Our customers build assembly and light machining cells, and run cables and air lines up through the middle of the table. We want our own hollow rotary table actuator, size 280, sold without its motor.

1. Volume 300 a year. It is a middle-priced product.
2. Payload 150 kg. The output face takes 7,000 N axially and 3,500 N sideways.
3. 120 Nm working, 216 Nm accelerating, 600 Nm in an emergency stop. 30 rpm, turning endlessly.
4. The customer fits a 750 W servo motor: 3,000 rpm, 2.4 Nm rated, 7.2 Nm peak, plain shaft 19 x 40 mm, pilot 70, four M5 on a 90 mm circle. Drives are set for 100 motor turns per table turn.
5. Clear bore 150 mm. Tooling plates locate on a 185 mm outside diameter and use twenty M5 threads on a 159 mm circle.
6. The frame is 280 mm wide, on four M16 bolts in a 240 mm square. At most 120 mm above the mounting face, and 240 mm from the table axis on the longest side.
7. Below the mounting face there is room only in a slot 145 mm wide that starts 70 mm from the table axis, and for 245 mm down, motor excluded.
8. At most 35 kg without motor.
9. Positions approached from one side repeat within 15 arcsec. Output run-out 0.01 mm. State the lost motion on reversal; less is better.
10. IP65 with the motor fitted, 5 to 40 °C, 20,000 hours and four million starts without regreasing.
11. We turn, mill, cut gears and grind round seats. Suppliers cast, forge, weld, bend sheet, mould, heat-treat and coat. None of them grinds tooth flanks.

# The design

**A hundred to one around a 150 mm hole**

The motor sets the ratio: 3,000 / 30 = 100. With 90% efficiency, its rated 2.4 Nm gives 2.4 x 100 x 0.9 = 216 Nm at the table and its peak 7.2 Nm gives 648 Nm. If that efficiency holds, acceleration is just reached at rated torque and the 600 Nm stop passes by 8%, so I can't waste torque in the gearing.

A single-thread worm would give 100:1 in one stage. At about 50% efficiency the rated torque yields 2.4 x 100 x 0.5 = 120 Nm, which only just covers the work and falls short of the 216 Nm. I split the ratio into two tens: a large wheel round the bore driven by a pinion, and a coaxial planetary stage under the pinion, in the slot. A 5:1 table pair with 20:1 below would need a second planetary stage. One stage takes about 22.5 mm of gear, 13 mm of carrier and 8 mm of carrier plate. The drive already hangs 219 mm down, so another 43 mm breaks the 245 mm limit.

**The wheel against the wall**

The frame is 280 mm wide, and a bigger wheel means a smaller tooth force. I take 17 and 170 teeth of normal module 1.5. A helix of 17.4° stretches the centres to 147 mm. The wheel's tips are then 268.5 mm across in a 270 mm room, which leaves a 5 mm wall. That wall also holds the O-ring groove of the joint between base and housing. The tooth force is 120 / 0.1336 = 900 N working and 648 / 0.1336 = 4,850 N at peak.

Nobody here grinds flanks, so the teeth must be right from the hob and still be hard. A full quench would warp a ring with a 6 mm rim. The wheel is therefore hobbed from quenched and tempered 42CrMo4 and induction-hardened on the teeth alone, to 55 HRC. It is cut 0.25 mm small on diameter because hardening swells it. The pinion is case-hardened 16MnCr5. Both are held by their teeth while their seats are ground. By my estimate the flanks run close to their limit at 216 Nm and at peak, so they need a test.

The pinion overhangs its upper bearing by 47 mm, from mid-bearing to mid-tooth. A bearing above it would sit in the housing, which doesn't move with the pinion when the backlash is set. So I accept the overhang, with two 7007 angular contact bearings back to back in an input block under the base. The 24 mm neck sees 5,190 N x 29.5 mm = 153 Nm, or about 113 MPa; the tooth thrust adds about 10. The shaft still tilts under load and crowds the lower end of the teeth. By how much has to be worked out before release, and the pinion's helix corrected to match; the model has no such correction yet.

The backlash has to be adjustable, since hardening growth and machining both scatter. The block swings about a 10 mm dowel placed 13 mm towards the table and 51 mm sideways from the pinion axis, almost on the line of the driving force. An eccentric pin with 0.4 mm throw stands 102 mm from that dowel, and the mesh lies 51 mm from it, so a quarter turn moves the pinion 0.2 mm. Little but the separating force tries to turn the block: 1,850 N x 51 mm = 94 Nm. Three M10 screws at 25 kN each, with friction 0.12 and levers of 27, 85 and 106 mm, hold 650 Nm.

**Holding the table in 20 mm of height**

Even two thin 170 x 215 x 22 ball bearings need 44 mm. That puts the output face 128 mm above the mounting face, and the limit is 120. One crossed roller bearing, 170 x 220 x 20, takes thrust, side load and tilt together. The side load acts 37 mm above its middle: 3,500 x 0.037 = 130 Nm, or 1,360 N at the rollers' pitch. The face loads together give 7,000 + 3,500 + 1,360 = 11,900 N. At the motor's peak the tooth forces and their tilt add 5,200 + 1,500 + 3,400 = 10,100 N, so 22 kN stands against a 62 kN static rating.

The outer ring is clamped between the housing and a C45 clamp ring with thirty M6. The inner ring is clamped between a hub and the output ring, both 42CrMo4, with twenty M5. The output ring stands 0.2 mm clear of the hub so that it is sure to grip the bearing. Its screws therefore go to 5 Nm only, because more would dish the face. At about 5 kN each they carry 20 x 5,000 x 0.12 x 0.0885 = 1,060 Nm by friction, against 648.

**The ten-to-one below**

A sun of 12 teeth, three planets of 48 and a fixed internal gear of 108, all module 0.8, give 1 + 108/12 = 10. At peak each planet pin carries 72 / (3 x 0.024) = 1,000 N. The pins are held at both ends, and each planet runs on two needle bearings. The carrier turns in two 6007 bearings, and its 24 mm end enters the hollow pinion, where a key and a clamp collar hold it. The motor's plain shaft is gripped by a second such collar on a slit sleeve. With 10 kN in its M6 screw, two jaws alone hold 2 x 10,000 x 0.12 x 0.0095 = 23 Nm, three times the motor's peak. A plugged side hole reaches each collar screw.

An adapter plate joins the gearbox to the block on a common size 115 flange, with pilot 110 and four M8 on a 130 mm circle. The gearbox comes off as a unit for service.

**Frame, making and sealing**

Base, housing, block, adapter plate, motor flange and gearbox cases are 6061-T6, milled from plate or bar and anodised. At 300 a year, castings would need a pattern for each and still need every seat machined. Base and housing come to roughly 7 kg; in cast iron they would add some 12 kg and break the 35 kg limit. The price of aluminium is heat: the frame grows more than the steel wheel, which opens the backlash by about 2 arcsec per kelvin. Shafts, hub, output ring and gears are turned, then ground where they fit bearings, seals or each other.

Five lip seals and three O-rings close the unit, with taper plugs in the side holes and liquid gasket on the gearbox's flat joints and on the shoulders of the main bearing's inner ring. Seal tracks on the table and shafts are hardened. Synthetic grease is put in for life. The unit has no cables of its own; the user's lines pass through the bore.

**Order of assembly**

Main bearing, clamp ring, hub with wheel, and output ring go into the housing, which is lowered onto the base and screwed from below. The block comes up under the nose. The pinion with its bearings is pushed in with a slight twist, so that the helical teeth slide into mesh. I set the backlash at the tightest tooth, lock the eccentric pin and tighten the block. Adapter plate and gearbox follow, the pinion collar is tightened through its side hole, and the motor flange goes on last.

**What the brief gets**

- Frame 280 mm, M16 pattern, bore 150, tooling face (185 mm, twenty M5 on 159) and motor face (pilot 70, four M5 on 90): met. Eight M10 through-holes give a second way to bolt the base down.
- Height above the mounting face: met, 104 mm of 120. Longest side: met, 214 mm of 240.
- Room below: met. The drive hangs 219 mm down of 245, is 130 mm wide in a slot of 145 and starts 80 mm from the table axis, the slot at 70. The slot leaves only 7.5 mm beside the plugged side holes, so the motor must be fitted before the table goes into its machine, and the table lifted out to change it. Customers have yet to be asked about that.
- Mass: I estimate 29 to 31 kg against 35; to be weighed.
- Speed, endless turning and 100:1: met.
- Torque: the motor and ratio supply all three values if 90% efficiency holds. That and the tooth strength at 216 and 600 Nm are to be tested.
- Payload and face loads: met statically at the main bearing, 2.8 times over at the motor's peak with the axial load central; off-centre loads and deflection are to be tested.
- Repeatability and run-out: to be tested. The output face dishes by an estimated 0.016 mm when its screws are tightened. It must be finish-turned with them tight, and the main bearing ordered in a class that runs well within 0.01 mm; neither is specified yet.
- Lost motion: this is the weak point. The table pair has 25 arcsec at its tightest tooth. The planetary stage adds 0.12 / 48 rad at the carrier, or 52 arcsec at the table. Setting at 20 °C for use at 5 °C adds 30. That makes about 110 arcsec, and tooth run-out may add 115 elsewhere. At 40 °C it grows by another 40. The worst case is thus about 260 arcsec, without bearing play and wind-up, which are still to be calculated. Positions must be approached from one side.
- IP65, 5 to 40 °C, 20,000 hours and four million starts without regreasing: to be tested, once the lives of bearings, seals and grease are worked out. The motor's joint has no seal in the model and needs one.
- Price: not costed.

The gears can be driven backwards and the table has no brake, so an unbalanced load needs a motor with one. A stronger motor must be limited to 7.2 Nm by its drive.

design.py (build123d, millimetres) builds the pieces and their assembly, and ends with product, the parts list, where each made piece names the folder of its shop programs. Part 1 of 2:

FILE: design.py
"""Hollow rotary table, size 280: a helical 10:1 table stage behind a planetary 10:1 gearbox, sold without its motor."""

import math

from build123d import *


# ---------------------------------------------------------------- general
FRAME = 280  # across the flats of base and housing
BORE = 150  # clear through the whole unit
CENTRES = 147  # table axis to gearbox axis: the most at which the 10:1 wheel leaves a 5 mm wall in the frame
EDGE, FINE_EDGE = 0.5, 0.3  # edge breaks
LEAD = 1  # lead-in of seats and spigots
FIT = 0.03  # play of a spigot in its pilot bore
CLOSE_FIT = 0.015  # and of one that centres a gear
FLOAT = 0.2  # play of the gearbox's pilot: the gearbox lines up on the pinion's bore before it is screwed tight
PRESS = 0.03  # a pin's hole is finished this much under size on the side that keeps it
SLIP = 0.03  # and this much over size on the side that comes off
CLAMP_GAP = 0.2  # a clamped ring stands this far out of its seat: more than it and the seat can fall short
CLAMP_NIP = 0.05  # the main bearing's seat is faced to suit it, so that the clamp ring lands on the collar before it can twist
CLAMP_PLAY = 0.1  # of the clamp ring's pilot, which closes by 0.04 as the ring lands

# Socket screws by diameter: pitch, tap drill, clearance hole, counterbore, head, key
METRIC = {4: (0.7, 3.3, 4.5, 8, 7, 3), 5: (0.8, 4.2, 5.5, 9.5, 8.5, 4), 6: (1, 5, 6.6, 11, 10, 5),
          8: (1.25, 6.8, 9, 14, 13, 6), 10: (1.5, 8.5, 11, 17.5, 16, 8)}

# ---------------------------------------------------------------- the stack, from the motor face up
FLANGE_T, NECK_L, COVER_T, BODY_L, PLATE_T, BLOCK_H, BASE_T, HOUSING_T, COLLAR_H = 37, 29, 15, 69, 14, 55, 37, 30, 7
Z_COVER = FLANGE_T
Z_BODY = Z_COVER + NECK_L + COVER_T
Z_PLATE = Z_BODY + BODY_L
Z_BLOCK = Z_PLATE + PLATE_T
Z_BASE = Z_BLOCK + BLOCK_H
Z_HOUSING = Z_BASE + BASE_T
Z_DECK = Z_HOUSING + HOUSING_T
Z_RINGS = Z_DECK + COLLAR_H + CLAMP_NIP  # underside of clamp ring and output ring

# ---------------------------------------------------------------- bought units
MAIN_D, MAIN_OD, MAIN_B, MAIN_PITCH, MAIN_ROLLER = 170, 220, 20, 191, 8  # crossed roller bearing RB17020
BALL_D, BALL_OD, BALL_B, BALL_SIZE, BALL_COUNT = 35, 62, 14, 8, 14  # bearings 7007 AC and 6007
JOURNAL_D = BALL_D + 0.01  # k5, tight in the inner rings
WASHER_OD, WASHER_T = 18, 1  # planet thrust washer
OUTPUT_SEAL, SEAL_MARKS = (185, 210, 13), 30  # shaft, bore, width
HUB_SEAL, PINION_SEAL, CARRIER_SEAL, INPUT_SEAL = (160, 185, 10), (42, 55, 7), (35, 62, 7), (42, 62, 7)
CORD, GLAND_W, GLAND_DEPTH, CLAMP_ORING, BLOCK_ORING = 2, 2.7, 1.6, MAIN_OD, 84  # O-rings, squeezed by a fifth
CLAMP_GLAND_D, CLAMP_GLAND_DEPTH = MAIN_OD + 2 * GLAND_W, GLAND_DEPTH - CLAMP_NIP  # round the main bearing, inside the screws
JOINT_ORING, JOINT_CORD, JOINT_GLAND_W, JOINT_GLAND_DEPTH = 295, 1.5, 2, 1.15  # O-ring between base and housing
JOINT_LAND, JOINT_BEND_R = 1.25, 10  # wall inside its groove, and the groove's bends beside the pinion
HUB_LEAD, TRACK_LEAD = (153, 7.5), (38, 3.5)  # lead-in cones of the seal tracks to DIN 3760: small diameter, length
BORE_CLIP_T, BORE_CLIP_GROOVE, BORE_CLIP_SLOT = 2, 65, 2.15  # DIN 472
SHAFT_CLIP_T, SHAFT_CLIP_GROOVE, SHAFT_CLIP_SLOT = 1.5, 33, 1.6  # DIN 471
NUT_OD, NUT_FACE, NUT_T, NUT_PITCH = 52, 44, 8, 1.5  # locknut KM7
KEY_B, KEY_H, KEY_L, KEY_DEPTH = 8, 7, 20, 4  # DIN 6885
PIN_L, PIN_VENT = 40, 3  # planet pin and the hole behind it
DOWEL, HOUSING_DOWEL, NOSE_DOWEL = (6, 16), (8, 24), (10, 24)  # diameter, length
SET_SCREW_D, SET_SCREW_L, SET_SCREW_KEY = 6, 6, 3  # ISO 4026

# Collar pin ISO 8752
SPRING_PIN_D = 3  # nominal diameter: that of the drilled hole
SPRING_PIN_L = 16  # length
SPRING_PIN_WALL = 0.6  # wall thickness
SPRING_PIN_CHAMFER = 0.6  # length of the tapered ends
SPRING_PIN_SLOT = 0.36  # slot width, fitted

# Planet bearing HK1210
NEEDLE_BEARING_BORE = 12  # shaft diameter, inside the needles
NEEDLE_BEARING_OD = 16  # outside diameter, once pressed in
NEEDLE_BEARING_L = 10  # width
NEEDLE_BEARING_NEEDLE = 1.5  # needle diameter
NEEDLE_BEARING_N = 22  # needles
NEEDLE_BEARING_WALL = 0.5  # cup wall

# Access plug DIN 906
SCREW_PLUG_TAPER_D = 20  # thread's major diameter, midway along
SCREW_PLUG_TAPER_PITCH = 1.5  # thread pitch
SCREW_PLUG_TAPER_L = 10  # length
SCREW_PLUG_TAPER_S = 10  # hexagon socket across flats
SCREW_PLUG_TAPER_SOCKET = 5  # socket depth

# ---------------------------------------------------------------- motor face
# For an 80-frame servo motor of 750 W and 3000 rpm: pilot 70, four M5 on a 90 circle, plain shaft 19, up to 40 long
MOTOR_PILOT_D, MOTOR_PILOT_DEPTH, MOTOR_CIRCLE, MOTOR_THREAD, MOTOR_SHAFT_D, MOTOR_SHAFT_L = 70, 5, 90, 11, 19, 40
MOTOR_PLAY, MOTOR_END_GAP = 0.03, 2  # the shaft's bore is F7 and the pilot's G7, so that the motor slides in by hand
MOTOR_BORE = MOTOR_SHAFT_D + MOTOR_PLAY
MOTOR_PEAK, EFFICIENCY = 7.2, 0.9  # N m, three times its rated 2.4; a stronger motor's drive is limited to this peak

# ---------------------------------------------------------------- table stage
MODULE, PINION_TEETH, GEAR_TEETH, SHIFT = 1.5, 17, 170, 0.5
BACKLASH = 0.008  # off each wheel: 25 arcsec, as set at the tightest tooth; run-out adds up to 115 elsewhere, and warmth 2 a kelvin
HELIX = math.degrees(math.acos(MODULE * (PINION_TEETH + GEAR_TEETH) / 2 / CENTRES))  # right-handed on the pinion
PINION_PITCH_D = 2 * CENTRES * PINION_TEETH / (PINION_TEETH + GEAR_TEETH)
PINION_TIP_D = PINION_PITCH_D + 2 * MODULE * (1 + SHIFT)
GEAR_GROWTH = 0.25  # the wheel is cut and drawn this much small: hardening swells it by 0.13 to 0.27, and the setting takes the rest
GEAR_SHIFT = -SHIFT - GEAR_GROWTH / 2 / MODULE
GEAR_TIP_D = 2 * CENTRES - PINION_PITCH_D + 2 * MODULE * (1 + GEAR_SHIFT)
GEAR_B, PINION_B = 22, 24  # face widths
TABLE_ANGLE = 3 * 360 / GEAR_TEETH

# ---------------------------------------------------------------- planetary stage
SMALL_MODULE, SUN_TEETH, PLANET_TEETH, PLANETS, SUN_SHIFT = 0.8, 12, 48, 3, 0.4
SMALL_BACKLASH = 0.03  # off each wheel: 0.082 of radial room for 0.066 of offsets, run-outs and growth; 9 arcmin at the carrier
ANNULUS_TEETH = SUN_TEETH + 2 * PLANET_TEETH
PLANET_CIRCLE = SMALL_MODULE * (SUN_TEETH + PLANET_TEETH)
SUN_TIP_D = SMALL_MODULE * (SUN_TEETH + 2 + 2 * SUN_SHIFT)
PLANET_TIP_D = SMALL_MODULE * (PLANET_TEETH + 2 - 2 * SUN_SHIFT)
ANNULUS_TIP_D = SMALL_MODULE * (ANNULUS_TEETH - 1.6 - 2 * SUN_SHIFT)  # tips cut back, clear of the planets' root fillets
ANNULUS_ROOT_D = SMALL_MODULE * (ANNULUS_TEETH + 2.5 - 2 * SUN_SHIFT)
CUP_SUNK, PLANET_PLAY = 0.25, 0.3  # needle cups under the planet's faces; its end play
PLANET_B = 2 * (NEEDLE_BEARING_L + CUP_SUNK)
ANNULUS_B = PLANET_B + 2  # holds body and cover off the planets' faces
PLANET_BORE = NEEDLE_BEARING_OD - 0.02  # N6, tight on the needle cups


def circle_of(diameter, count, start=0):
    """Evenly spaced points on a circle."""
    return [(diameter / 2 * math.cos(a), diameter / 2 * math.sin(a)) for a in (math.radians(start + 360 * k / count) for k in range(count))]


def corner_pairs(x, y):
    """A point, its twin across the diagonal, and both in all four corners."""
    return [(x, y), (y, x), (-y, x), (-x, y), (-x, -y), (-y, -x), (y, -x), (x, -y)]


# ---------------------------------------------------------------- base and housing
NOSE_W, NOSE_END, NOSE_R, BLEND_R, EAR_R = 128, 214, 8, 30, 28
NOSE_L = 2 * (NOSE_END - CENTRES)
HOUSING_D, NOTCH_R, NOTCH_TIP_R, COLLAR_D, COLLAR_EDGE = 326, 17, 2, 268, 1.5
EAR_SPAN, EAR_HOLE = 240, 18  # mounting face: four M16 bolts
EARS = circle_of(EAR_SPAN * math.sqrt(2), 4, 45)
MOUNTS, MOUNT_CBORE = corner_pairs(117, 91.5), 18  # mounting face: eight M10 bolts
MOUNT_DEPTH = 21
NOSE_SCREWS, NOSE_SCREW_L, NOSE_SUNK = [(14, 51), (55, 0), (14, -51)], 70, 13.5  # from the gearbox axis
HOUSING_SCREWS, HOUSING_SCREW_L, HOUSING_SCREW_SUNK = corner_pairs(130, 75), 40, 12
HOUSING_DOWELS = circle_of(290, 2, 135)
DOWEL_POSITION = 0.04  # tolerance zone of their holes in base and housing
GEAR_ROOM_D, GEAR_ROOM_UP, GEAR_ROOM_DOWN = 270, 10.5, 10  # either side of the joint
RIM_ROOM_D, RIM_ROOM_UP = 246, 18  # the wheel's rim runs in a channel, outside the clamp ring's screws
WELL_D, WELL_FLOOR = 250, 21  # grease well
HUB_SEAL_Z, HUB_SEAL_STOP_D = 8, 176  # the hub seal goes in from the mounting face, up to a shoulder
HUB_SEAL_TOP = HUB_SEAL_Z + HUB_SEAL[2]
PINION_ROOM_D, PINION_ROOM_UP = 36, 19.5
MAIN_SHOULDER_D, RING_PILOT = 202, 3  # each ring is centred on the top of the main bearing
MAIN_SEAT, HOUSING_SEAT = MAIN_B - RING_PILOT - CLAMP_GAP, MAIN_B - RING_PILOT - CLAMP_NIP  # on the hub, and in the housing
Z_MAIN = Z_RINGS + RING_PILOT - MAIN_B

# ---------------------------------------------------------------- rings, hub and ring gear
CLAMP_D, CLAMP_T, LIP_D, LIP_H, SEAL_SUNK = 260, 20.5, 219, 2, 0.5
CLAMP_SCREWS, CLAMP_SCREW_L, CLAMP_SUNK = circle_of(234, 30), 25, 10.5
SEAL_FLOOR = CLAMP_T + LIP_H - SEAL_SUNK - OUTPUT_SEAL[2]
OUTPUT_D, OUTPUT_H = OUTPUT_SEAL[0], 30
OUTPUT_SCREWS, OUTPUT_SCREW_L, OUTPUT_SUNK = circle_of(162, 20), 35, 6
TOOL_CIRCLE = 159  # output face: twenty M5 threads for the user's plate
TOOL_HOLES, TOOL_THREAD = circle_of(TOOL_CIRCLE, 20, 9), 10
HUB_SHOULDER_D, HUB_STEP, HUB_FLANGE_D, HUB_FLANGE_T, GEAR_BORE, HUB_PILOT_L = 184, 2, 194, 17, 164, 9
HUB_END = Z_BASE + 0.5 - Z_MAIN  # half a millimetre above the mounting face
GEAR_RIM_D, GEAR_WEB_T, GEAR_CIRCLE, GEAR_SCREW_L = 250, 8, 179, 16
GEAR_SCREWS, GEAR_DOWELS = circle_of(GEAR_CIRCLE, 12), circle_of(GEAR_CIRCLE, 2, 15)
Z_GEAR = Z_MAIN - HUB_FLANGE_T - GEAR_WEB_T

# ---------------------------------------------------------------- input block and pinion shaft
BLOCK_PLUG_X, BLOCK_PLUG_Z, PLUG_CHAMFER = 24, 15, 1  # the plug before the pinch screw, from the shaft's axis and the underside
PLUG_THREAD, PLUG_CORE, BLOCK_PLUG_REACH = 14, SCREW_PLUG_TAPER_D - SCREW_PLUG_TAPER_PITCH, 36
SPIGOT_D, SPIGOT_H, BLOCK_ROOM_D, BLOCK_ROOM_H, BLOCK_SEAT_Z, LAND_D = 80, 12, 90, 28.5, 30, 56
BLOCK_SHOULDER = BLOCK_SEAT_Z + 2 * BALL_B  # seal and bearings go in from below, into seats of the block itself
PINION_SEAL_TOP, PINION_SEAL_STOP_D = BLOCK_SHOULDER + 0.5 + PINION_SEAL[2], 50
CAP_D, CAP_T, CAP_SCREWS, CAP_SCREW_L = 82, 5, circle_of(72, 4, 45), 16
CAP_GAP = 0.5  # a matched pair of bearings may be 0.4 under width
CAP_NOSE = BLOCK_SEAT_Z - BLOCK_ROOM_H + CAP_GAP
Z_CAP = Z_BLOCK + BLOCK_SEAT_Z - CAP_NOSE - CAP_T
SLEEVE_D, SLIT_W, RELIEF_W, RELIEF_DEPTH = 32, 1.5, 2, 0.3  # clamp sleeves and grinding reliefs
DRIVE_D, DRIVE_DEPTH, PINION_SLEEVE_L, PINION_NECK_D, PINION_SHOULDER_L = 24, 35, 19, 24, 10.5
DRIVE_SHAFT_D = DRIVE_D - 0.02  # the carrier's end, in the pinion's sleeve
SLEEVE_NECK_D, SLEEVE_NECK_W = 28, 4  # keeps the collar off the sleeve's stiff root
THREAD_RELIEF_D, THREAD_RELIEF_W = 32.7, 3
RELIEF_R, DRIVE_R, PINION_NECK_R = 0.5, 1.2, 2.5  # the pinion shaft is quenched whole, so grooves, bore and neck are rounded
Z_PINION_BEARINGS = Z_BLOCK + BLOCK_SEAT_Z
Z_PINION = Z_PINION_BEARINGS - NUT_T - PINION_SLEEVE_L
PINION_SHOULDER = PINION_SLEEVE_L + NUT_T + 2 * BALL_B
PINION_L = Z_GEAR + (GEAR_B + PINION_B) / 2 - Z_PINION
THREAD_END = PINION_SLEEVE_L + NUT_T + 1 - THREAD_RELIEF_W
PINION_TRACK_END = PINION_SHOULDER + PINION_SHOULDER_L
PINCH_D, PINCH_B, CLAMP_OFFSET, PINCH_SEAT, PINCH_SCREW_L = 58, 14, 21, 9, 25  # clamp collar
SLEEVE_HOLE_D = SPRING_PIN_D + 0.2  # takes the collar's pin, which keeps a slack collar at its plug
PINION_PIN_Z = Z_BLOCK + BLOCK_PLUG_Z - Z_PINION

# ---------------------------------------------------------------- backlash setting
# The block swings about the nose dowel, which lies in the line of the driving force. The tip of the eccentric pin runs in a
# slot of the block: a quarter turn moves the pinion 0.2 in or out of mesh, and 10 degrees change the backlash by 0.03
ECCENTRIC_AT, ECCENTRIC_D, ECCENTRIC_SUNK = (55, -25), 10, 0.5  # from the gearbox axis
ECCENTRIC_KEY = 5.05  # its hexagon socket, across flats
SOCKET_DEPTH, SOCKET_PILOT = 5, (5.2, 7)  # and the hole that takes the broach's chips
ECCENTRIC_PASSAGE = ECCENTRIC_D + 0.2  # through the housing; the base alone guides the pin
NOSE_DOWEL_AT = (-13, 51)
THROW, SLOT_W, SLOT_L, SLOT_DEPTH = 0.4, 8, 12, 10
SLOT_ANGLE = math.degrees(math.atan2(ECCENTRIC_AT[1] - NOSE_DOWEL_AT[1], ECCENTRIC_AT[0] - NOSE_DOWEL_AT[0]))
ECCENTRIC_TIP_L, ECCENTRIC_L = SLOT_DEPTH + 0.5, SLOT_DEPTH + BASE_T + HOUSING_T - ECCENTRIC_SUNK
ECCENTRIC_NECK_D, ECCENTRIC_NECK_W, SET_SCREW_Z = 9, 7, 15  # a set screw in the end of the base locks the pin and keeps it in
MESH_PLAY = 0.6  # of the block's spigot

# ---------------------------------------------------------------- adapter plate and gearbox
PLATE_W, PLATE_CORNER = 130, 13.5  # adapter plate and motor flange
PLATE_BORE, PLATE_SPIGOT_H, PLATE_SCREW_L, PLATE_SUNK = 76, 3, 20, 6.5
PLATE_SCREWS = [(56, 30), (-56, 30), (-56, -30), (56, -30)]
PILOT_D, PILOT_H, PILOT_DEPTH, BOSS_D, BOSS_H = 110, 5, 7, 72, 12  # size 115 gearbox pilot
GEARBOX_SCREWS, GEARBOX_SCREW_L, GEARBOX_SUNK = circle_of(130, 4, 45), 30, 1  # size 115 gearbox flange
BODY_W, BODY_FLANGE_T, BODY_CORNER, BODY_D, FLUTE_AT, FLUTE_R = 115, 18, 10, 130, 36, 11
ANNULUS_D, COVER_SPIGOT_H, ANNULUS_DOWELS = 106, 3, circle_of(97, 4)
ANNULUS_SLIP = 0.1  # play of the internal gear on its dowels, which only key it: its seat centres it, and the cover clamps it
CARRIER_ROOM_D, CARRIER_ROOM_H, BODY_SEAT_Z = 80, 40, 43
COVER_SCREWS, COVER_SCREW_L, COVER_SUNK = corner_pairs(50.5, 29), 20, 5.5
NECK_D, COVER_ROOM_D, COVER_ROOM_Z, COVER_SEAT_Z = 104, 84, 37, 11
COVER_SEAL_Z = COVER_SEAT_Z + BALL_B + BORE_CLIP_T  # the input seal stops on the circlip
COVER_FACE, COVER_L = NECK_L + COVER_T - CLAMP_GAP, NECK_L + COVER_T + COVER_SPIGOT_H  # its spigot clamps the internal gear
MOTOR_HOLES = circle_of(MOTOR_CIRCLE, 4, 45)
FLANGE_BORE, FLANGE_PLUG_Z, FLANGE_PLUG_REACH = 66, 20, 53  # the flange goes on over the pinned collar
FLANGE_SPIGOT_D, FLANGE_SPIGOT_H, FLANGE_RECESS = 76, 3, 3.5
FLANGE_SCREWS, FLANGE_SCREW_L, FLANGE_SUNK = circle_of(92, 4), 30, 19
CARRIER_D, CARRIER_T, CARRIER_SHOULDER_D, CARRIER_JOURNAL_END, Z_DRIVE_END = 76, 13, 42, 1, 200
POST_D, POSTS, CARRIER_PLATE_BORE, CARRIER_SCREW_L, CARRIER_SUNK = 14, circle_of(60, PLANETS, 60), 20, 10, 4.5
PLANET_PINS = circle_of(PLANET_CIRCLE, PLANETS)
POST_L = PLANET_B + 2 * WASHER_T + PLANET_PLAY
CARRIER_PLATE_T = 8
PIN_DEPTH = PIN_L - CARRIER_PLATE_T - POST_L
Z_ANNULUS = Z_BODY + COVER_SPIGOT_H
Z_PLANETS = Z_ANNULUS + (ANNULUS_B - PLANET_B) / 2
Z_CARRIER = Z_PLANETS + (PLANET_B - POST_L) / 2
Z_CARRIER_BEARINGS = Z_BODY + BODY_SEAT_Z
CARRIER_SHOULDER, CARRIER_L = Z_CARRIER_BEARINGS - Z_CARRIER, Z_DRIVE_END - Z_CARRIER
CARRIER_STEP = Z_PLATE + BOSS_H + CARRIER_JOURNAL_END - Z_CARRIER
KEY_Z = Z_PINION + PINION_SLEEVE_L - 1 - KEY_L / 2  # middle of the key
Z_INPUT, INPUT_SLEEVE_L, INPUT_NOSE_D, INPUT_SHOULDER_L = 10, 30, 18, 12
INPUT_NECK_D, INPUT_NECK_W = 23, 12  # the sleeve's halves spring on this neck
INPUT_PIN_Z, INPUT_DEPTH = FLANGE_PLUG_Z - Z_INPUT, MOTOR_SHAFT_L + MOTOR_END_GAP - Z_INPUT
Z_INPUT_BEARING = Z_COVER + COVER_SEAT_Z
SUN_B, SUN_SEAT_D, SUN_SHANK_L = PLANET_B + 1.5, 8, 16
SUN_SHANK_D = SUN_SEAT_D + 0.025  # pressed into the input shaft: 30 N m at the loosest, four times the motor's peak
Z_SUN = Z_PLANETS + PLANET_B - SUN_B
INPUT_SHOULDER, INPUT_L = Z_INPUT_BEARING + BALL_B - Z_INPUT, Z_SUN - Z_INPUT
INPUT_TRACK_END = INPUT_SHOULDER + INPUT_SHOULDER_L

# ---------------------------------------------------------------- turned sections, from the bottom up: (diameter, z, chamfer)
CLAMP_RING_OUT = [(CLAMP_D, 0, EDGE), (CLAMP_D, CLAMP_T, EDGE), (LIP_D, CLAMP_T, 0), (LIP_D, CLAMP_T + LIP_H, EDGE)]
CLAMP_RING_IN = [(MAIN_OD + CLAMP_PLAY, 0, FINE_EDGE), (MAIN_OD + CLAMP_PLAY, RING_PILOT, 0), (MAIN_SHOULDER_D, RING_PILOT, EDGE),
                 (MAIN_SHOULDER_D, SEAL_FLOOR, EDGE), (OUTPUT_SEAL[1], SEAL_FLOOR, 0), (OUTPUT_SEAL[1], CLAMP_T + LIP_H, EDGE)]
OUTPUT_RING_OUT = [(MAIN_D, 0, EDGE), (MAIN_D, RING_PILOT, 0), (OUTPUT_D, RING_PILOT, EDGE), (OUTPUT_D, OUTPUT_H, EDGE)]
OUTPUT_RING_IN = [(BORE, 0, EDGE), (BORE, OUTPUT_H, EDGE)]
HUB_OUT = [(HUB_LEAD[0], HUB_END, 0), (HUB_SEAL[0], HUB_END + HUB_LEAD[1], 0), (HUB_SEAL[0], -HUB_FLANGE_T - HUB_PILOT_L, 0),
           (GEAR_BORE - CLOSE_FIT, -HUB_FLANGE_T - HUB_PILOT_L, EDGE), (GEAR_BORE - CLOSE_FIT, -HUB_FLANGE_T, 0),
           (HUB_FLANGE_D, -HUB_FLANGE_T, EDGE), (HUB_FLANGE_D, -HUB_STEP, EDGE), (HUB_SHOULDER_D, -HUB_STEP, 0),
           (HUB_SHOULDER_D, 0, EDGE), (MAIN_D, 0, 0), (MAIN_D, MAIN_SEAT, EDGE)]
HUB_IN = [(BORE, HUB_END, EDGE), (BORE, MAIN_SEAT, EDGE)]
GEAR_OUT = [(GEAR_TIP_D, 0, 0), (GEAR_TIP_D, GEAR_B, 0)]
GEAR_IN = [(GEAR_BORE, 0, EDGE), (GEAR_BORE, GEAR_WEB_T, LEAD), (GEAR_RIM_D, GEAR_WEB_T, 0), (GEAR_RIM_D, GEAR_B, EDGE)]
PINION_OUT = [(SLEEVE_D - FIT, 0, EDGE), (SLEEVE_D - FIT, PINION_SLEEVE_L, 0), (BALL_D, PINION_SLEEVE_L, 0.6 * NUT_PITCH), (BALL_D, THREAD_END, 0),
              (JOURNAL_D, THREAD_END + THREAD_RELIEF_W, 0), (JOURNAL_D, PINION_SHOULDER, 0),
              (PINION_SEAL[0], PINION_SHOULDER, EDGE), (PINION_SEAL[0], PINION_TRACK_END - TRACK_LEAD[1], 0), (TRACK_LEAD[0], PINION_TRACK_END, 0),
              (PINION_NECK_D, PINION_TRACK_END, 0), (PINION_NECK_D, PINION_L - PINION_B, 0)]
PINION_IN = [(DRIVE_D, 0, EDGE), (DRIVE_D, DRIVE_DEPTH, 0), (0, DRIVE_DEPTH, 0), (0, PINION_L - PINION_B, 0)]
CAP_OUT = [(CAP_D, 0, EDGE), (CAP_D, CAP_T, EDGE), (BALL_OD - FIT, CAP_T, 0), (BALL_OD - FIT, CAP_T + CAP_NOSE, FINE_EDGE)]
CAP_IN = [(LAND_D, 0, EDGE), (LAND_D, CAP_T + CAP_NOSE, FINE_EDGE)]
ECCENTRIC_OUT = [(ECCENTRIC_D - FIT, ECCENTRIC_TIP_L, FINE_EDGE), (ECCENTRIC_D - FIT, ECCENTRIC_L, EDGE)]
ECCENTRIC_TIP = [(SLOT_W - FIT, 0, EDGE), (SLOT_W - FIT, ECCENTRIC_TIP_L, 0)]
PINCH_OUT = [(PINCH_D, -PINCH_B / 2, EDGE), (PINCH_D, PINCH_B / 2, EDGE)]
PINCH_IN = [(SLEEVE_D, -PINCH_B / 2, EDGE), (SLEEVE_D, PINCH_B / 2, EDGE)]
ANNULUS_OUT = [(ANNULUS_D - CLOSE_FIT, 0, EDGE), (ANNULUS_D - CLOSE_FIT, ANNULUS_B, LEAD)]
ANNULUS_IN = [(ANNULUS_TIP_D, 0, 0), (ANNULUS_TIP_D, ANNULUS_B, 0)]
CARRIER_OUT = [(CARRIER_D, POST_L, 0), (CARRIER_D, POST_L + CARRIER_T, EDGE), (CARRIER_SHOULDER_D, POST_L + CARRIER_T, 0),
               (CARRIER_SHOULDER_D, CARRIER_SHOULDER, EDGE), (JOURNAL_D, CARRIER_SHOULDER, 0), (JOURNAL_D, CARRIER_STEP, LEAD),
               (DRIVE_SHAFT_D, CARRIER_STEP, 0), (DRIVE_SHAFT_D, CARRIER_L, LEAD)]
CARRIER_IN = [(0, POST_L, 0), (0, CARRIER_L, 0)]
CARRIER_PLATE_OUT = [(CARRIER_D, 0, EDGE), (CARRIER_D, CARRIER_PLATE_T, EDGE)]
CARRIER_PLATE_IN = [(CARRIER_PLATE_BORE, 0, EDGE), (CARRIER_PLATE_BORE, CARRIER_PLATE_T, EDGE)]
PLANET_OUT = [(PLANET_TIP_D, 0, 0), (PLANET_TIP_D, PLANET_B, 0)]
PLANET_IN = [(PLANET_BORE, 0, FINE_EDGE), (PLANET_BORE, PLANET_B, FINE_EDGE)]
INPUT_OUT = [(SLEEVE_D - FIT, 0, EDGE), (SLEEVE_D - FIT, INPUT_SLEEVE_L, 0), (JOURNAL_D, INPUT_SLEEVE_L, LEAD), (JOURNAL_D, INPUT_SHOULDER, 0),
           (INPUT_SEAL[0], INPUT_SHOULDER, EDGE), (INPUT_SEAL[0], INPUT_TRACK_END - TRACK_LEAD[1], 0), (TRACK_LEAD[0], INPUT_TRACK_END, 0),
           (INPUT_NOSE_D, INPUT_TRACK_END, 0), (INPUT_NOSE_D, INPUT_L, EDGE)]
INPUT_IN = [(MOTOR_BORE, 0, EDGE), (MOTOR_BORE, INPUT_DEPTH, 0), (0, INPUT_DEPTH, 0), (0, INPUT_L, 0)]
SUN_OUT = [(SUN_SHANK_D, -SUN_SHANK_L, EDGE), (SUN_SHANK_D, 0, 0)]
SUN_IN = [(0, -SUN_SHANK_L, 0), (0, 0, 0)]

# Outside grooves: (root diameter, lower z, width)
PINION_GROOVES = [(THREAD_RELIEF_D, THREAD_END, THREAD_RELIEF_W), (BALL_D - 2 * RELIEF_DEPTH, PINION_SHOULDER - RELIEF_W, RELIEF_W),
                  (SLEEVE_NECK_D, PINION_SLEEVE_L - SLEEVE_NECK_W, SLEEVE_NECK_W)]
CARRIER_GROOVES = [(BALL_D - 2 * RELIEF_DEPTH, CARRIER_SHOULDER, RELIEF_W), (SHAFT_CLIP_GROOVE, CARRIER_SHOULDER + 2 * BALL_B, SHAFT_CLIP_SLOT)]
INPUT_GROOVES = [(SHAFT_CLIP_GROOVE, INPUT_SHOULDER - BALL_B - SHAFT_CLIP_SLOT, SHAFT_CLIP_SLOT), (BALL_D - 2 * RELIEF_DEPTH, INPUT_SHOULDER - RELIEF_W, RELIEF_W),
                 (INPUT_NECK_D, INPUT_SLEEVE_L - INPUT_NECK_W, INPUT_NECK_W)]
HUB_GROOVES = [(MAIN_D - 2 * RELIEF_DEPTH, 0, RELIEF_W)]
ECCENTRIC_GROOVES = [(ECCENTRIC_NECK_D, SLOT_DEPTH + SET_SCREW_Z - ECCENTRIC_NECK_W / 2, ECCENTRIC_NECK_W)]

# Depths of blind threads: what the screw takes, and one and a half pitches more
CLAMP_THREAD, OUTPUT_THREAD, GEAR_THREAD, HOUSING_THREAD, NOSE_THREAD = 17, 13, 10, 17, 19
CAP_THREAD, PLATE_THREAD, COVER_THREAD, FLANGE_THREAD, CARRIER_THREAD = 13, 15, 12, 14, 8

UP = (Align.CENTER, Align.CENTER, Align.MIN)
DOWN = (Align.CENTER, Align.CENTER, Align.MAX)


# ================================================================ features
def chamfered(corners):
    """The points (radius, z) of a closed section, each corner cut by its chamfer."""
    points = []
    for before, (d, z, size), after in zip(corners[-1:] + corners[:-1], corners, corners[1:] + corners[:1]):
        corner = Vector(d / 2, z)
        for other in (before, after) if size else ():
            moved = corner + (Vector(other[0] / 2, other[1]) - corner).normalized() * size
            points.append((moved.X, moved.Y))
        if not size:
            points.append((d / 2, z))
    return points


def section(outside, inside, grooves=(), radius=0):
    """Half the axial section of a turned piece; radius rounds the grooves' corners."""
    with BuildSketch(Plane.XZ) as sketch:
        with BuildLine():
            Polyline(*chamfered(outside + inside[::-1]), close=True)
        make_face()
        for root, z, width in grooves:
            with Locations((root / 2, z)):
                if radius:
                    RectangleRounded(6, width, radius, align=(Align.MIN, Align.MIN), mode=Mode.SUBTRACT)
                else:
                    Rectangle(6, width, align=(Align.MIN, Align.MIN), mode=Mode.SUBTRACT)
    return sketch.sketch


def bore(*corners):
    """Half the section of a stepped bore, from the bottom up; a chamfer opens a mouth."""
    points = []
    for k, (d, z, size) in enumerate(corners):
        inward = 1 if k % 2 == 0 else -1
        points += [(d / 2 + size, z), (d / 2, z + inward * size)][::inward] if size else [(d / 2, z)]
    with BuildSketch(Plane.XZ) as sketch:
        with BuildLine():
            Polyline((0, corners[0][1]), *points, (0, corners[-1][1]), close=True)
        make_face()
    return sketch.sketch


def top(z):
    """The face at this height that looks up."""
    return Plane.XY.offset(z)


def underside(z):
    """The face at this height that looks down."""
    return Plane((0, 0, z), x_dir=(1, 0, 0), z_dir=(0, 0, -1))


def on(face, points):
    """Places on a level face, given by the piece's x and y."""
    return [Plane((x, y, face.origin.Z), x_dir=(1, 0, 0), z_dir=face.z_dir).location for x, y in points]


def on_nose(points):
    """Points given from the gearbox axis, as seen from the table axis."""
    return [(CENTRES + x, y) for x, y in points]


def drilled(places, diameter, depth):
    return [place * Solid.make_cylinder(diameter / 2, depth, Plane((0, 0, -depth))) for place in places]


def counterbored(places, size, sunk, depth, cbore=None):
    """Clearance holes for socket screws."""
    return drilled(places, METRIC[size][2], depth) + drilled(places, cbore or METRIC[size][3], sunk)


def tapped(places, size, depth):
    """Blind threads, drilled three pitches deeper."""
    return drilled(places, size, depth) + drilled(places, METRIC[size][1], depth + 3 * METRIC[size][0])


def reamed(places, diameter, depth, over=0):
    """Blind dowel holes, with the pilot drill's run-out."""
    return drilled(places, diameter + over, depth) + drilled(places, diameter - 0.2, depth + 1)


def gland(bore_d, z):
    """The face groove of an O-ring."""
    with BuildPart() as groove:
        with Locations((0, 0, z)):
            Cylinder((bore_d + CORD + GLAND_W) / 2, GLAND_DEPTH, align=DOWN)
            Cylinder((bore_d + CORD - GLAND_W) / 2, GLAND_DEPTH, align=DOWN, mode=Mode.SUBTRACT)
    return groove.part


def access_hole(mouth, reach):
    """The plugged hole through which a key reaches a pinch screw."""
    funnel = Solid.make_cone(SCREW_PLUG_TAPER_D / 2, SCREW_PLUG_TAPER_D / 2 + PLUG_CHAMFER, PLUG_CHAMFER, mouth.offset(-PLUG_CHAMFER))
    return [funnel] + drilled([mouth.location], SCREW_PLUG_TAPER_D, PLUG_THREAD) + drilled([mouth.location], PLUG_CORE, reach)


def sleeve_hole(side, z):
    """The hole for a collar's pin, through the +x or the -x wall of a clamp sleeve."""
    return drilled([Plane((side * SLEEVE_D / 2, 0, z), z_dir=(side, 0, 0)).location], SLEEVE_HOLE_D, SLEEVE_D / 2)


def level_edges(part, *heights):
    """The outlines of a piece's level faces at these heights."""
    return [e for z in heights for f in part.faces().filter_by(Plane.XY) if abs(f.center().Z - z) < 1e-6 for e in f.outer_wire().edges()]


def circles(part, diameter):
    """A piece's round edges of this diameter, from the bottom up."""
    return part.edges().filter_by(GeomType.CIRCLE).filter_by(lambda e: abs(2 * e.radius - diameter) < 1e-6).sort_by(Axis.Z)


def flank(module, teeth, shift, root_d, tip_d, backlash, helix=0):
    """One involute flank from root to tip: (radius, angle from the middle of the tooth)."""
    slant = math.cos(math.radians(helix))
    pressure = math.atan(math.tan(math.radians(20)) / slant)
    pitch_r = module * teeth / slant / 2
    base_r = pitch_r * math.cos(pressure)
    half = (module * (math.pi / 2 + 2 * shift * math.tan(math.radians(20))) / slant - backlash) / 2 / pitch_r + math.tan(pressure) - pressure
    radii = [root_d / 2 + (tip_d - root_d) / 2 * k / 6 for k in range(7)]
    rolls = [math.acos(min(base_r / r, 1)) for r in radii]
    return [(r, half - math.tan(a) + a) for r, a in zip(radii, rolls)]


def toothed(teeth, side, turned=0):
    """The face of a gear with this flank, its first tooth `turned` degrees from x."""
    edges = []
    for k in range(teeth):
        middle, pitch = math.radians(turned) + 2 * math.pi * k / teeth, 2 * math.pi / teeth
        at = lambda r, a: Vector(r * math.cos(middle + a), r * math.sin(middle + a))
        (root, foot), (tip, land) = side[0], side[-1]
        edges += [Edge.make_spline([at(r, -a) for r, a in side]), Edge.make_three_point_arc(at(tip, -land), at(tip, 0), at(tip, land)),
                  Edge.make_spline([at(r, a) for r, a in side[::-1]]), Edge.make_three_point_arc(at(root, foot), at(root, pitch / 2), at(root, pitch - foot))]
    return Face(Wire(edges))


def helical(teeth, shift, tip_d, width, hand, z):
    """A wheel of the table stage, with a tooth on x at half its width."""
    twist = hand * math.degrees(width * math.tan(math.radians(HELIX)) / (PINION_PITCH_D / 2 * teeth / PINION_TEETH))
    face = toothed(teeth, flank(MODULE, teeth, shift, tip_d - 4.5 * MODULE, tip_d, BACKLASH, HELIX), -twist / 2)
    return Solid.extrude_linear_with_rotation(face.moved(Location((0, 0, z))), (0, 0, z), (0, 0, width), twist)


def spur(teeth, shift, tip_d):
    """The face of a wheel of the planetary stage."""
    return toothed(teeth, flank(SMALL_MODULE, teeth, shift, tip_d - 4.5 * SMALL_MODULE, tip_d, SMALL_BACKLASH))


ANNULUS_GAP = flank(SMALL_MODULE, ANNULUS_TEETH, -SUN_SHIFT, ANNULUS_TIP_D, ANNULUS_ROOT_D, -SMALL_BACKLASH)


# ================================================================ outlines
def nose():
    with BuildSketch() as sketch:
        with Locations((CENTRES, 0)):
            add(block_outline())
    return sketch.sketch


def nose_roots(sketch):
    return [v for v in sketch.vertices() if abs(abs(v.Y) - NOSE_W / 2) < 1e-6 and FRAME / 2 - 1 < v.X < HOUSING_D / 2]


def base_outline():
    with BuildSketch() as sketch:
        RectangleRounded(FRAME, FRAME, EAR_R)
        add(nose())
        fillet(nose_roots(sketch), BLEND_R)
    return sketch.sketch


def housing_outline():
    with BuildSketch() as sketch:
        Circle(HOUSING_D / 2)
        with Locations((-FRAME / 2, 0)):
            Rectangle(HOUSING_D, FRAME, align=(Align.MIN, Align.CENTER), mode=Mode.INTERSECT)
        add(nose())
        fillet(nose_roots(sketch), BLEND_R)
        with Locations(*EARS):
            Circle(NOTCH_R, mode=Mode.SUBTRACT)
        fillet([v for v in sketch.vertices() if any(abs(math.dist((v.X, v.Y), ear) - NOTCH_R) < 1e-4 for ear in EARS)], NOTCH_TIP_R)
    return sketch.sketch


def block_outline():
    with BuildSketch() as sketch:
        RectangleRounded(NOSE_L, NOSE_W, NOSE_R)
    return sketch.sketch


def joint_outline(across):
    """A line round gear room and pinion bore, so far outward from the middle of the O-ring's groove."""
    margin = JOINT_LAND + JOINT_GLAND_W / 2 + across
    with BuildSketch() as sketch:
        Circle(GEAR_ROOM_D / 2 + margin)
        with Locations((CENTRES, 0)):
            Circle(SPIGOT_D / 2 + margin)
        fillet([v for v in sketch.vertices() if abs(v.Y) > 1], JOINT_BEND_R - across)
    return sketch.sketch


def cut_square(width, corner):
    with BuildSketch() as sketch:
        Rectangle(width, width)
        chamfer(sketch.vertices(), corner)
    return sketch.sketch


def fluted_outline():
    """The gearbox's section: a square whose corners make way for the flange screws."""
    with BuildSketch() as sketch:
        Rectangle(BODY_W, BODY_W)
        Circle(BODY_D / 2, mode=Mode.INTERSECT)
        with GridLocations(2 * FLUTE_AT + BODY_W / 2, 2 * FLUTE_AT + BODY_W / 2, 2, 2):
            RectangleRounded(BODY_W / 2, BODY_W / 2, FLUTE_R, mode=Mode.SUBTRACT)
    return sketch.sketch


# ================================================================ made pieces: table
SET_SCREW_MOUTH = Plane((NOSE_END, ECCENTRIC_AT[1], SET_SCREW_Z), z_dir=(1, 0, 0))
SET_SCREW_REACH = NOSE_L / 2 - ECCENTRIC_AT[0]  # from there to the pin's axis


def make_base():
    with BuildPart() as base:
        extrude(base_outline(), BASE_T)
        chamfer(level_edges(base, 0, BASE_T), EDGE)
        revolve(bore((HUB_SEAL[1], 0, LEAD), (HUB_SEAL[1], HUB_SEAL_TOP, 0), (HUB_SEAL_STOP_D, HUB_SEAL_TOP, 0),
                     (HUB_SEAL_STOP_D, WELL_FLOOR, EDGE), (WELL_D, WELL_FLOOR, 0), (WELL_D, BASE_T - GEAR_ROOM_DOWN, 0),
                     (GEAR_ROOM_D, BASE_T - GEAR_ROOM_DOWN, 0), (GEAR_ROOM_D, BASE_T, 0)), Axis.Z, mode=Mode.SUBTRACT)
        with Locations((CENTRES, 0)):  # takes the spigot of the input block
            Cylinder(SPIGOT_D / 2, BASE_T, align=UP, mode=Mode.SUBTRACT)
            Cone(SPIGOT_D / 2 + EDGE, SPIGOT_D / 2, EDGE, align=UP, mode=Mode.SUBTRACT)
        face = top(BASE_T)
        with BuildSketch(face):  # groove of the joint's O-ring
            add(joint_outline(JOINT_GLAND_W / 2))
            add(joint_outline(-JOINT_GLAND_W / 2), mode=Mode.SUBTRACT)
        extrude(amount=-JOINT_GLAND_DEPTH, mode=Mode.SUBTRACT)
        add(drilled(on(face, EARS), EAR_HOLE, BASE_T), mode=Mode.SUBTRACT)
        add(drilled(on(face, MOUNTS + on_nose(NOSE_SCREWS)), METRIC[10][2], BASE_T), mode=Mode.SUBTRACT)
        add(drilled(on(face, on_nose([ECCENTRIC_AT])), ECCENTRIC_D, BASE_T), mode=Mode.SUBTRACT)
        add(drilled([SET_SCREW_MOUTH.location], SET_SCREW_D, SET_SCREW_REACH), mode=Mode.SUBTRACT)
        add(reamed(on(underside(0), on_nose([NOSE_DOWEL_AT])), NOSE_DOWEL[0], NOSE_DOWEL[1] / 2 + 1, SLIP), mode=Mode.SUBTRACT)
        add(reamed(on(face, HOUSING_DOWELS), HOUSING_DOWEL[0], HOUSING_DOWEL[1] / 2 + 1, -PRESS), mode=Mode.SUBTRACT)
        add(counterbored(on(underside(0), HOUSING_SCREWS), 8, HOUSING_SCREW_SUNK, BASE_T), mode=Mode.SUBTRACT)
    return base.part


def make_housing():
    crown = HOUSING_T + COLLAR_H
    with BuildPart() as housing:
        extrude(housing_outline(), HOUSING_T)
        chamfer(level_edges(housing, 0, HOUSING_T), EDGE)
        Cylinder(COLLAR_D / 2, crown, align=UP)
        chamfer(level_edges(housing, crown), COLLAR_EDGE)
        revolve(bore((GEAR_ROOM_D, 0, 0), (GEAR_ROOM_D, RIM_ROOM_UP, 0), (RIM_ROOM_D, RIM_ROOM_UP, 0), (RIM_ROOM_D, GEAR_ROOM_UP, 0),
                     (MAIN_SHOULDER_D, GEAR_ROOM_UP, 0), (MAIN_SHOULDER_D, crown - HOUSING_SEAT, 0),
                     (MAIN_OD, crown - HOUSING_SEAT, 0), (MAIN_OD, crown - CLAMP_GLAND_DEPTH, FINE_EDGE),
                     (CLAMP_GLAND_D, crown - CLAMP_GLAND_DEPTH, 0), (CLAMP_GLAND_D, crown, 0)), Axis.Z, mode=Mode.SUBTRACT)
        add(tapped(on(top(crown), CLAMP_SCREWS), 6, CLAMP_THREAD), mode=Mode.SUBTRACT)
        deck, joint = top(HOUSING_T), underside(0)
        add(counterbored(on(deck, MOUNTS), 10, MOUNT_DEPTH, HOUSING_T, MOUNT_CBORE), mode=Mode.SUBTRACT)
        add(counterbored(on(deck, on_nose(NOSE_SCREWS)), 10, NOSE_SUNK, HOUSING_T), mode=Mode.SUBTRACT)
        add(drilled(on(deck, on_nose([ECCENTRIC_AT])), ECCENTRIC_PASSAGE, HOUSING_T), mode=Mode.SUBTRACT)
        add(drilled(on(joint, [(CENTRES, 0)]), PINION_ROOM_D, PINION_ROOM_UP), mode=Mode.SUBTRACT)
        add(reamed(on(joint, HOUSING_DOWELS), HOUSING_DOWEL[0], HOUSING_DOWEL[1] / 2 + 1, SLIP), mode=Mode.SUBTRACT)
        add(tapped(on(joint, HOUSING_SCREWS), 8, HOUSING_THREAD), mode=Mode.SUBTRACT)
    return housing.part


def make_clamp_ring():
    with BuildPart() as ring:
        revolve(section(CLAMP_RING_OUT, CLAMP_RING_IN), Axis.Z)
        add(counterbored(on(top(CLAMP_T), CLAMP_SCREWS), 6, CLAMP_SUNK, CLAMP_T), mode=Mode.SUBTRACT)
    return ring.part


def make_output_ring():
    with BuildPart() as ring:
        revolve(section(OUTPUT_RING_OUT, OUTPUT_RING_IN), Axis.Z)
        add(counterbored(on(top(OUTPUT_H), OUTPUT_SCREWS), 5, OUTPUT_SUNK, OUTPUT_H), mode=Mode.SUBTRACT)
        add(tapped(on(top(OUTPUT_H), TOOL_HOLES), 5, TOOL_THREAD), mode=Mode.SUBTRACT)
    return ring.part


def make_hub():
    """Its origin lies in the shoulder that carries the main bearing."""
    with BuildPart() as hub:
        revolve(section(HUB_OUT, HUB_IN, HUB_GROOVES), Axis.Z)
        add(tapped(on(top(MAIN_SEAT), OUTPUT_SCREWS), 5, OUTPUT_THREAD), mode=Mode.SUBTRACT)
        add(tapped(on(underside(-HUB_FLANGE_T), GEAR_SCREWS), 6, GEAR_THREAD), mode=Mode.SUBTRACT)
        add(reamed(on(underside(-HUB_FLANGE_T), GEAR_DOWELS), DOWEL[0], DOWEL[1] / 2 + 1, -PRESS), mode=Mode.SUBTRACT)
    return hub.part


def make_ring_gear():
    with BuildPart() as gear:
        add(helical(GEAR_TEETH, GEAR_SHIFT, GEAR_TIP_D, GEAR_B, -1, 0))
        revolve(bore(*GEAR_IN), Axis.Z, mode=Mode.SUBTRACT)
        web = top(GEAR_WEB_T)
        add(drilled(on(web, GEAR_SCREWS), METRIC[6][2], GEAR_WEB_T) + drilled(on(web, GEAR_DOWELS), DOWEL[0] + SLIP, GEAR_WEB_T), mode=Mode.SUBTRACT)
    return gear.part


BLOCK_PLUG = Plane((BLOCK_PLUG_X, -NOSE_W / 2, BLOCK_PLUG_Z), z_dir=(0, -1, 0))


def make_input_block():
    crown = BLOCK_H + SPIGOT_H
    with BuildPart() as block:
        extrude(block_outline(), BLOCK_H)
        chamfer(level_edges(block, 0, BLOCK_H), EDGE)
        Cylinder((SPIGOT_D - MESH_PLAY) / 2, crown, align=UP)
        chamfer(level_edges(block, crown), EDGE)
        revolve(bore((BLOCK_ROOM_D, 0, EDGE), (BLOCK_ROOM_D, BLOCK_ROOM_H, 0), (BALL_OD, BLOCK_ROOM_H, EDGE), (BALL_OD, BLOCK_SHOULDER, 0),
                     (PINION_SEAL[1], BLOCK_SHOULDER, EDGE), (PINION_SEAL[1], PINION_SEAL_TOP, 0),
                     (PINION_SEAL_STOP_D, PINION_SEAL_TOP, 0), (PINION_SEAL_STOP_D, crown, 0)), Axis.Z, mode=Mode.SUBTRACT)
        add(gland(BLOCK_ORING, BLOCK_H), mode=Mode.SUBTRACT)
        add(tapped(on(underside(BLOCK_ROOM_H), CAP_SCREWS), 4, CAP_THREAD), mode=Mode.SUBTRACT)
        add(tapped(on(top(BLOCK_H), NOSE_SCREWS), 10, NOSE_THREAD), mode=Mode.SUBTRACT)
        add(reamed(on(top(BLOCK_H), [NOSE_DOWEL_AT]), NOSE_DOWEL[0], NOSE_DOWEL[1] / 2 + 1, -PRESS), mode=Mode.SUBTRACT)
        with BuildSketch(top(BLOCK_H)):  # takes the tip of the eccentric pin
            with Locations(ECCENTRIC_AT):
                SlotOverall(SLOT_L, SLOT_W, rotation=SLOT_ANGLE)
        extrude(amount=-SLOT_DEPTH, mode=Mode.SUBTRACT)
        add(tapped(on(underside(0), PLATE_SCREWS), 6, PLATE_THREAD), mode=Mode.SUBTRACT)
        add(access_hole(BLOCK_PLUG, BLOCK_PLUG_REACH), mode=Mode.SUBTRACT)
    return block.part

def make_eccentric_pin():
    with BuildPart() as pin:
        revolve(section(ECCENTRIC_OUT, [(0, ECCENTRIC_TIP_L, 0), (0, ECCENTRIC_L, 0)], ECCENTRIC_GROOVES), Axis.Z)
        with Locations((THROW, 0)):
            Cylinder((SLOT_W - FIT) / 2, ECCENTRIC_TIP_L, align=UP)
        chamfer(level_edges(pin, 0), EDGE)
        add(drilled(on(top(ECCENTRIC_L), [(0, 0)]), *SOCKET_PILOT), mode=Mode.SUBTRACT)
        with BuildSketch(top(ECCENTRIC_L)):
            RegularPolygon(ECCENTRIC_KEY / 2, 6, major_radius=False)
        extrude(amount=-SOCKET_DEPTH, mode=Mode.SUBTRACT)
    return pin.part


def make_bearing_cap():
    with BuildPart() as cap:
        revolve(section(CAP_OUT, CAP_IN), Axis.Z)
        add(drilled(on(top(CAP_T), CAP_SCREWS), METRIC[4][2], CAP_T), mode=Mode.SUBTRACT)
    return cap.part


def make_pinion_shaft():
    with BuildPart() as shaft:
        revolve(section(PINION_OUT, PINION_IN, PINION_GROOVES, RELIEF_R), Axis.Z)
        fillet(circles(shaft, PINION_NECK_D)[-2], PINION_NECK_R)
        fillet(circles(shaft, DRIVE_D)[1], DRIVE_R)
        add(helical(PINION_TEETH, SHIFT, PINION_TIP_D, PINION_B, 1, PINION_L - PINION_B))
        Box(SLIT_W, BALL_D, PINION_SLEEVE_L - 1, align=UP, mode=Mode.SUBTRACT)
        with BuildSketch(Plane.YZ):  # open keyway through the sleeve's wall
            SlotOverall(2 * (PINION_SLEEVE_L - 0.5), KEY_B, rotation=90)
        extrude(amount=BALL_D, mode=Mode.SUBTRACT)
        add(sleeve_hole(-1, PINION_PIN_Z), mode=Mode.SUBTRACT)
    return shaft.part


COLLAR_PIN = Plane((-PINCH_D / 2, 0, 0), x_dir=(0, 1, 0), z_dir=(-1, 0, 0))  # opposite the slit, where the collar doesn't move as it closes


def make_clamp_collar():
    with BuildPart() as collar:
        revolve(section(PINCH_OUT, PINCH_IN), Axis.Z)
        Box(PINCH_D, SLIT_W, PINCH_B, align=(Align.MIN, Align.CENTER, Align.CENTER), mode=Mode.SUBTRACT)
        entry = [Plane((CLAMP_OFFSET, -PINCH_D / 2, 0), z_dir=(0, -1, 0)).location]
        add(drilled(entry, METRIC[6][2], PINCH_D / 2) + drilled(entry, 6, PINCH_D), mode=Mode.SUBTRACT)
        with BuildSketch(Plane.XZ.offset(PINCH_SEAT)):  # seat of the screw head, open to the rim
            SlotCenterPoint((PINCH_D / 2, 0), (CLAMP_OFFSET, 0), METRIC[6][3])
        extrude(amount=PINCH_D / 2, mode=Mode.SUBTRACT)
        add(drilled([COLLAR_PIN.location], SPRING_PIN_D, PINCH_D / 2), mode=Mode.SUBTRACT)
    return collar.part


def make_adapter_plate():
    crown = PLATE_T + PLATE_SPIGOT_H
    with BuildPart() as plate:
        extrude(cut_square(PLATE_W, PLATE_CORNER), PLATE_T)
        chamfer(level_edges(plate, 0, PLATE_T), EDGE)
        Cylinder((BLOCK_ROOM_D - FIT) / 2, crown, align=UP)
        chamfer(level_edges(plate, crown), EDGE)
        revolve(bore((PILOT_D, 0, EDGE), (PILOT_D, PILOT_DEPTH, 0), (PLATE_BORE, PILOT_DEPTH, 0), (PLATE_BORE, crown, EDGE)), Axis.Z, mode=Mode.SUBTRACT)
        add(counterbored(on(underside(0), PLATE_SCREWS), 6, PLATE_SUNK, PLATE_T), mode=Mode.SUBTRACT)
        add(drilled(on(underside(0), GEARBOX_SCREWS), 8, PLATE_T), mode=Mode.SUBTRACT)
    return plate.part


# ================================================================ made pieces: gearbox
def make_gearbox_body():
    crown, flange, shoulder = BODY_L + BOSS_H, BODY_L - BODY_FLANGE_T, COVER_SPIGOT_H + ANNULUS_B
    with BuildPart() as body:
        extrude(fluted_outline(), flange)
        with BuildSketch(top(flange)):
            add(cut_square(BODY_W, BODY_CORNER))
        extrude(amount=BODY_FLANGE_T)
        chamfer(level_edges(body, BODY_L), EDGE)
        with Locations((0, 0, BODY_L)):
            Cylinder((PILOT_D - FLOAT) / 2, PILOT_H, align=UP)
            Cylinder(BOSS_D / 2, BOSS_H, align=UP)
        chamfer(level_edges(body, BODY_L + PILOT_H, crown), EDGE)
        revolve(bore((ANNULUS_D, 0, EDGE), (ANNULUS_D, shoulder, 0), (CARRIER_ROOM_D, shoulder, 0), (CARRIER_ROOM_D, CARRIER_ROOM_H, 0),
                     (LAND_D, CARRIER_ROOM_H, 0), (LAND_D, BODY_SEAT_Z, 0), (BALL_OD, BODY_SEAT_Z, 0), (BALL_OD, crown, EDGE)), Axis.Z, mode=Mode.SUBTRACT)
        with Locations((0, 0, BODY_SEAT_Z + 2 * BALL_B)):
            Cylinder(BORE_CLIP_GROOVE / 2, BORE_CLIP_SLOT, align=UP, mode=Mode.SUBTRACT)
        add(counterbored(on(underside(flange), GEARBOX_SCREWS), 8, GEARBOX_SUNK, BODY_FLANGE_T), mode=Mode.SUBTRACT)
        add(tapped(on(underside(0), COVER_SCREWS), 5, COVER_THREAD), mode=Mode.SUBTRACT)
        add(reamed(on(underside(shoulder), ANNULUS_DOWELS), DOWEL[0], DOWEL[1] / 2 + 1, -PRESS), mode=Mode.SUBTRACT)
    return body.part


def make_internal_gear():
    with BuildPart() as gear:
        revolve(section(ANNULUS_OUT, [(ANNULUS_TIP_D - 1, z, 0) for _, z, _ in ANNULUS_IN]), Axis.Z)
        extrude(toothed(ANNULUS_TEETH, ANNULUS_GAP, 180 / ANNULUS_TEETH), ANNULUS_B, dir=(0, 0, 1), mode=Mode.SUBTRACT)
        add(reamed(on(top(ANNULUS_B), ANNULUS_DOWELS), DOWEL[0], DOWEL[1] / 2 + 1, ANNULUS_SLIP), mode=Mode.SUBTRACT)
    return gear.part


def make_carrier():
    with BuildPart() as carrier:
        revolve(section(CARRIER_OUT, CARRIER_IN, CARRIER_GROOVES), Axis.Z)
        with Locations(*POSTS):
            Cylinder(POST_D / 2, POST_L, align=UP)
        add(tapped(on(underside(0), POSTS), 4, CARRIER_THREAD), mode=Mode.SUBTRACT)
        pins = on(underside(POST_L), PLANET_PINS)
        add(reamed(pins, NEEDLE_BEARING_BORE, PIN_DEPTH + 1, -PRESS) + drilled(pins, PIN_VENT, CARRIER_T), mode=Mode.SUBTRACT)
        with BuildSketch(Plane.YZ.offset(DRIVE_D / 2 - KEY_DEPTH)):
            with Locations((0, KEY_Z - Z_CARRIER)):
                SlotOverall(KEY_L, KEY_B, rotation=90)
        extrude(amount=KEY_DEPTH, mode=Mode.SUBTRACT)
    return carrier.part


def make_carrier_plate():
    with BuildPart() as plate:
        revolve(section(CARRIER_PLATE_OUT, CARRIER_PLATE_IN), Axis.Z)
        add(drilled(on(underside(0), PLANET_PINS), NEEDLE_BEARING_BORE + SLIP, CARRIER_PLATE_T), mode=Mode.SUBTRACT)
        add(counterbored(on(underside(0), POSTS), 4, CARRIER_SUNK, CARRIER_PLATE_T), mode=Mode.SUBTRACT)
    return plate.part


def make_planet():
    with BuildPart() as planet:
        extrude(spur(PLANET_TEETH, -SUN_SHIFT, PLANET_TIP_D), PLANET_B, dir=(0, 0, 1))
        revolve(bore(*PLANET_IN), Axis.Z, mode=Mode.SUBTRACT)
    return planet.part


def make_input_shaft():
    with BuildPart() as shaft:
        revolve(section(INPUT_OUT, INPUT_IN, INPUT_GROOVES), Axis.Z)
        add(reamed(on(top(INPUT_L), [(0, 0)]), SUN_SEAT_D, SUN_SHANK_L + 1), mode=Mode.SUBTRACT)
        Box(SLIT_W, BALL_D, INPUT_SLEEVE_L - 1, align=UP, mode=Mode.SUBTRACT)
        add(sleeve_hole(1, INPUT_PIN_Z), mode=Mode.SUBTRACT)
    return shaft.part


def make_sun_gear():
    """A piece of its own, so that the hob has room to run out."""
    with BuildPart() as sun:
        revolve(section(SUN_OUT, SUN_IN), Axis.Z)
        extrude(spur(SUN_TEETH, SUN_SHIFT, SUN_TIP_D), SUN_B, dir=(0, 0, 1))
    return sun.part


def make_rear_cover():
    with BuildPart() as cover:
        with BuildSketch(top(NECK_L)):
            add(fluted_outline())
        extrude(amount=COVER_FACE - NECK_L)
        chamfer(level_edges(cover, NECK_L, COVER_FACE), EDGE)
        Cylinder(NECK_D / 2, NECK_L, align=UP)
        with Locations((0, 0, COVER_FACE)):
            Cylinder((ANNULUS_D - CLOSE_FIT) / 2, COVER_L - COVER_FACE, align=UP)
        chamfer(level_edges(cover, 0, COVER_L), EDGE)
        revolve(bore((FLANGE_SPIGOT_D, 0, EDGE), (FLANGE_SPIGOT_D, FLANGE_RECESS, 0), (LAND_D, FLANGE_RECESS, 0),
                     (LAND_D, COVER_SEAT_Z, 0), (BALL_OD, COVER_SEAT_Z, 0), (BALL_OD, COVER_ROOM_Z, EDGE),
                     (COVER_ROOM_D, COVER_ROOM_Z, 0), (COVER_ROOM_D, COVER_L, EDGE)), Axis.Z, mode=Mode.SUBTRACT)
        with Locations((0, 0, COVER_SEAT_Z + BALL_B)):
            Cylinder(BORE_CLIP_GROOVE / 2, BORE_CLIP_SLOT, align=UP, mode=Mode.SUBTRACT)
        add(counterbored(on(underside(NECK_L), COVER_SCREWS), 5, COVER_SUNK, COVER_T), mode=Mode.SUBTRACT)
        add(tapped(on(underside(0), FLANGE_SCREWS), 6, FLANGE_THREAD), mode=Mode.SUBTRACT)
    return cover.part


FLANGE_PLUG = Plane((-CLAMP_OFFSET, PLATE_W / 2, FLANGE_PLUG_Z), z_dir=(0, 1, 0))  # on the far side
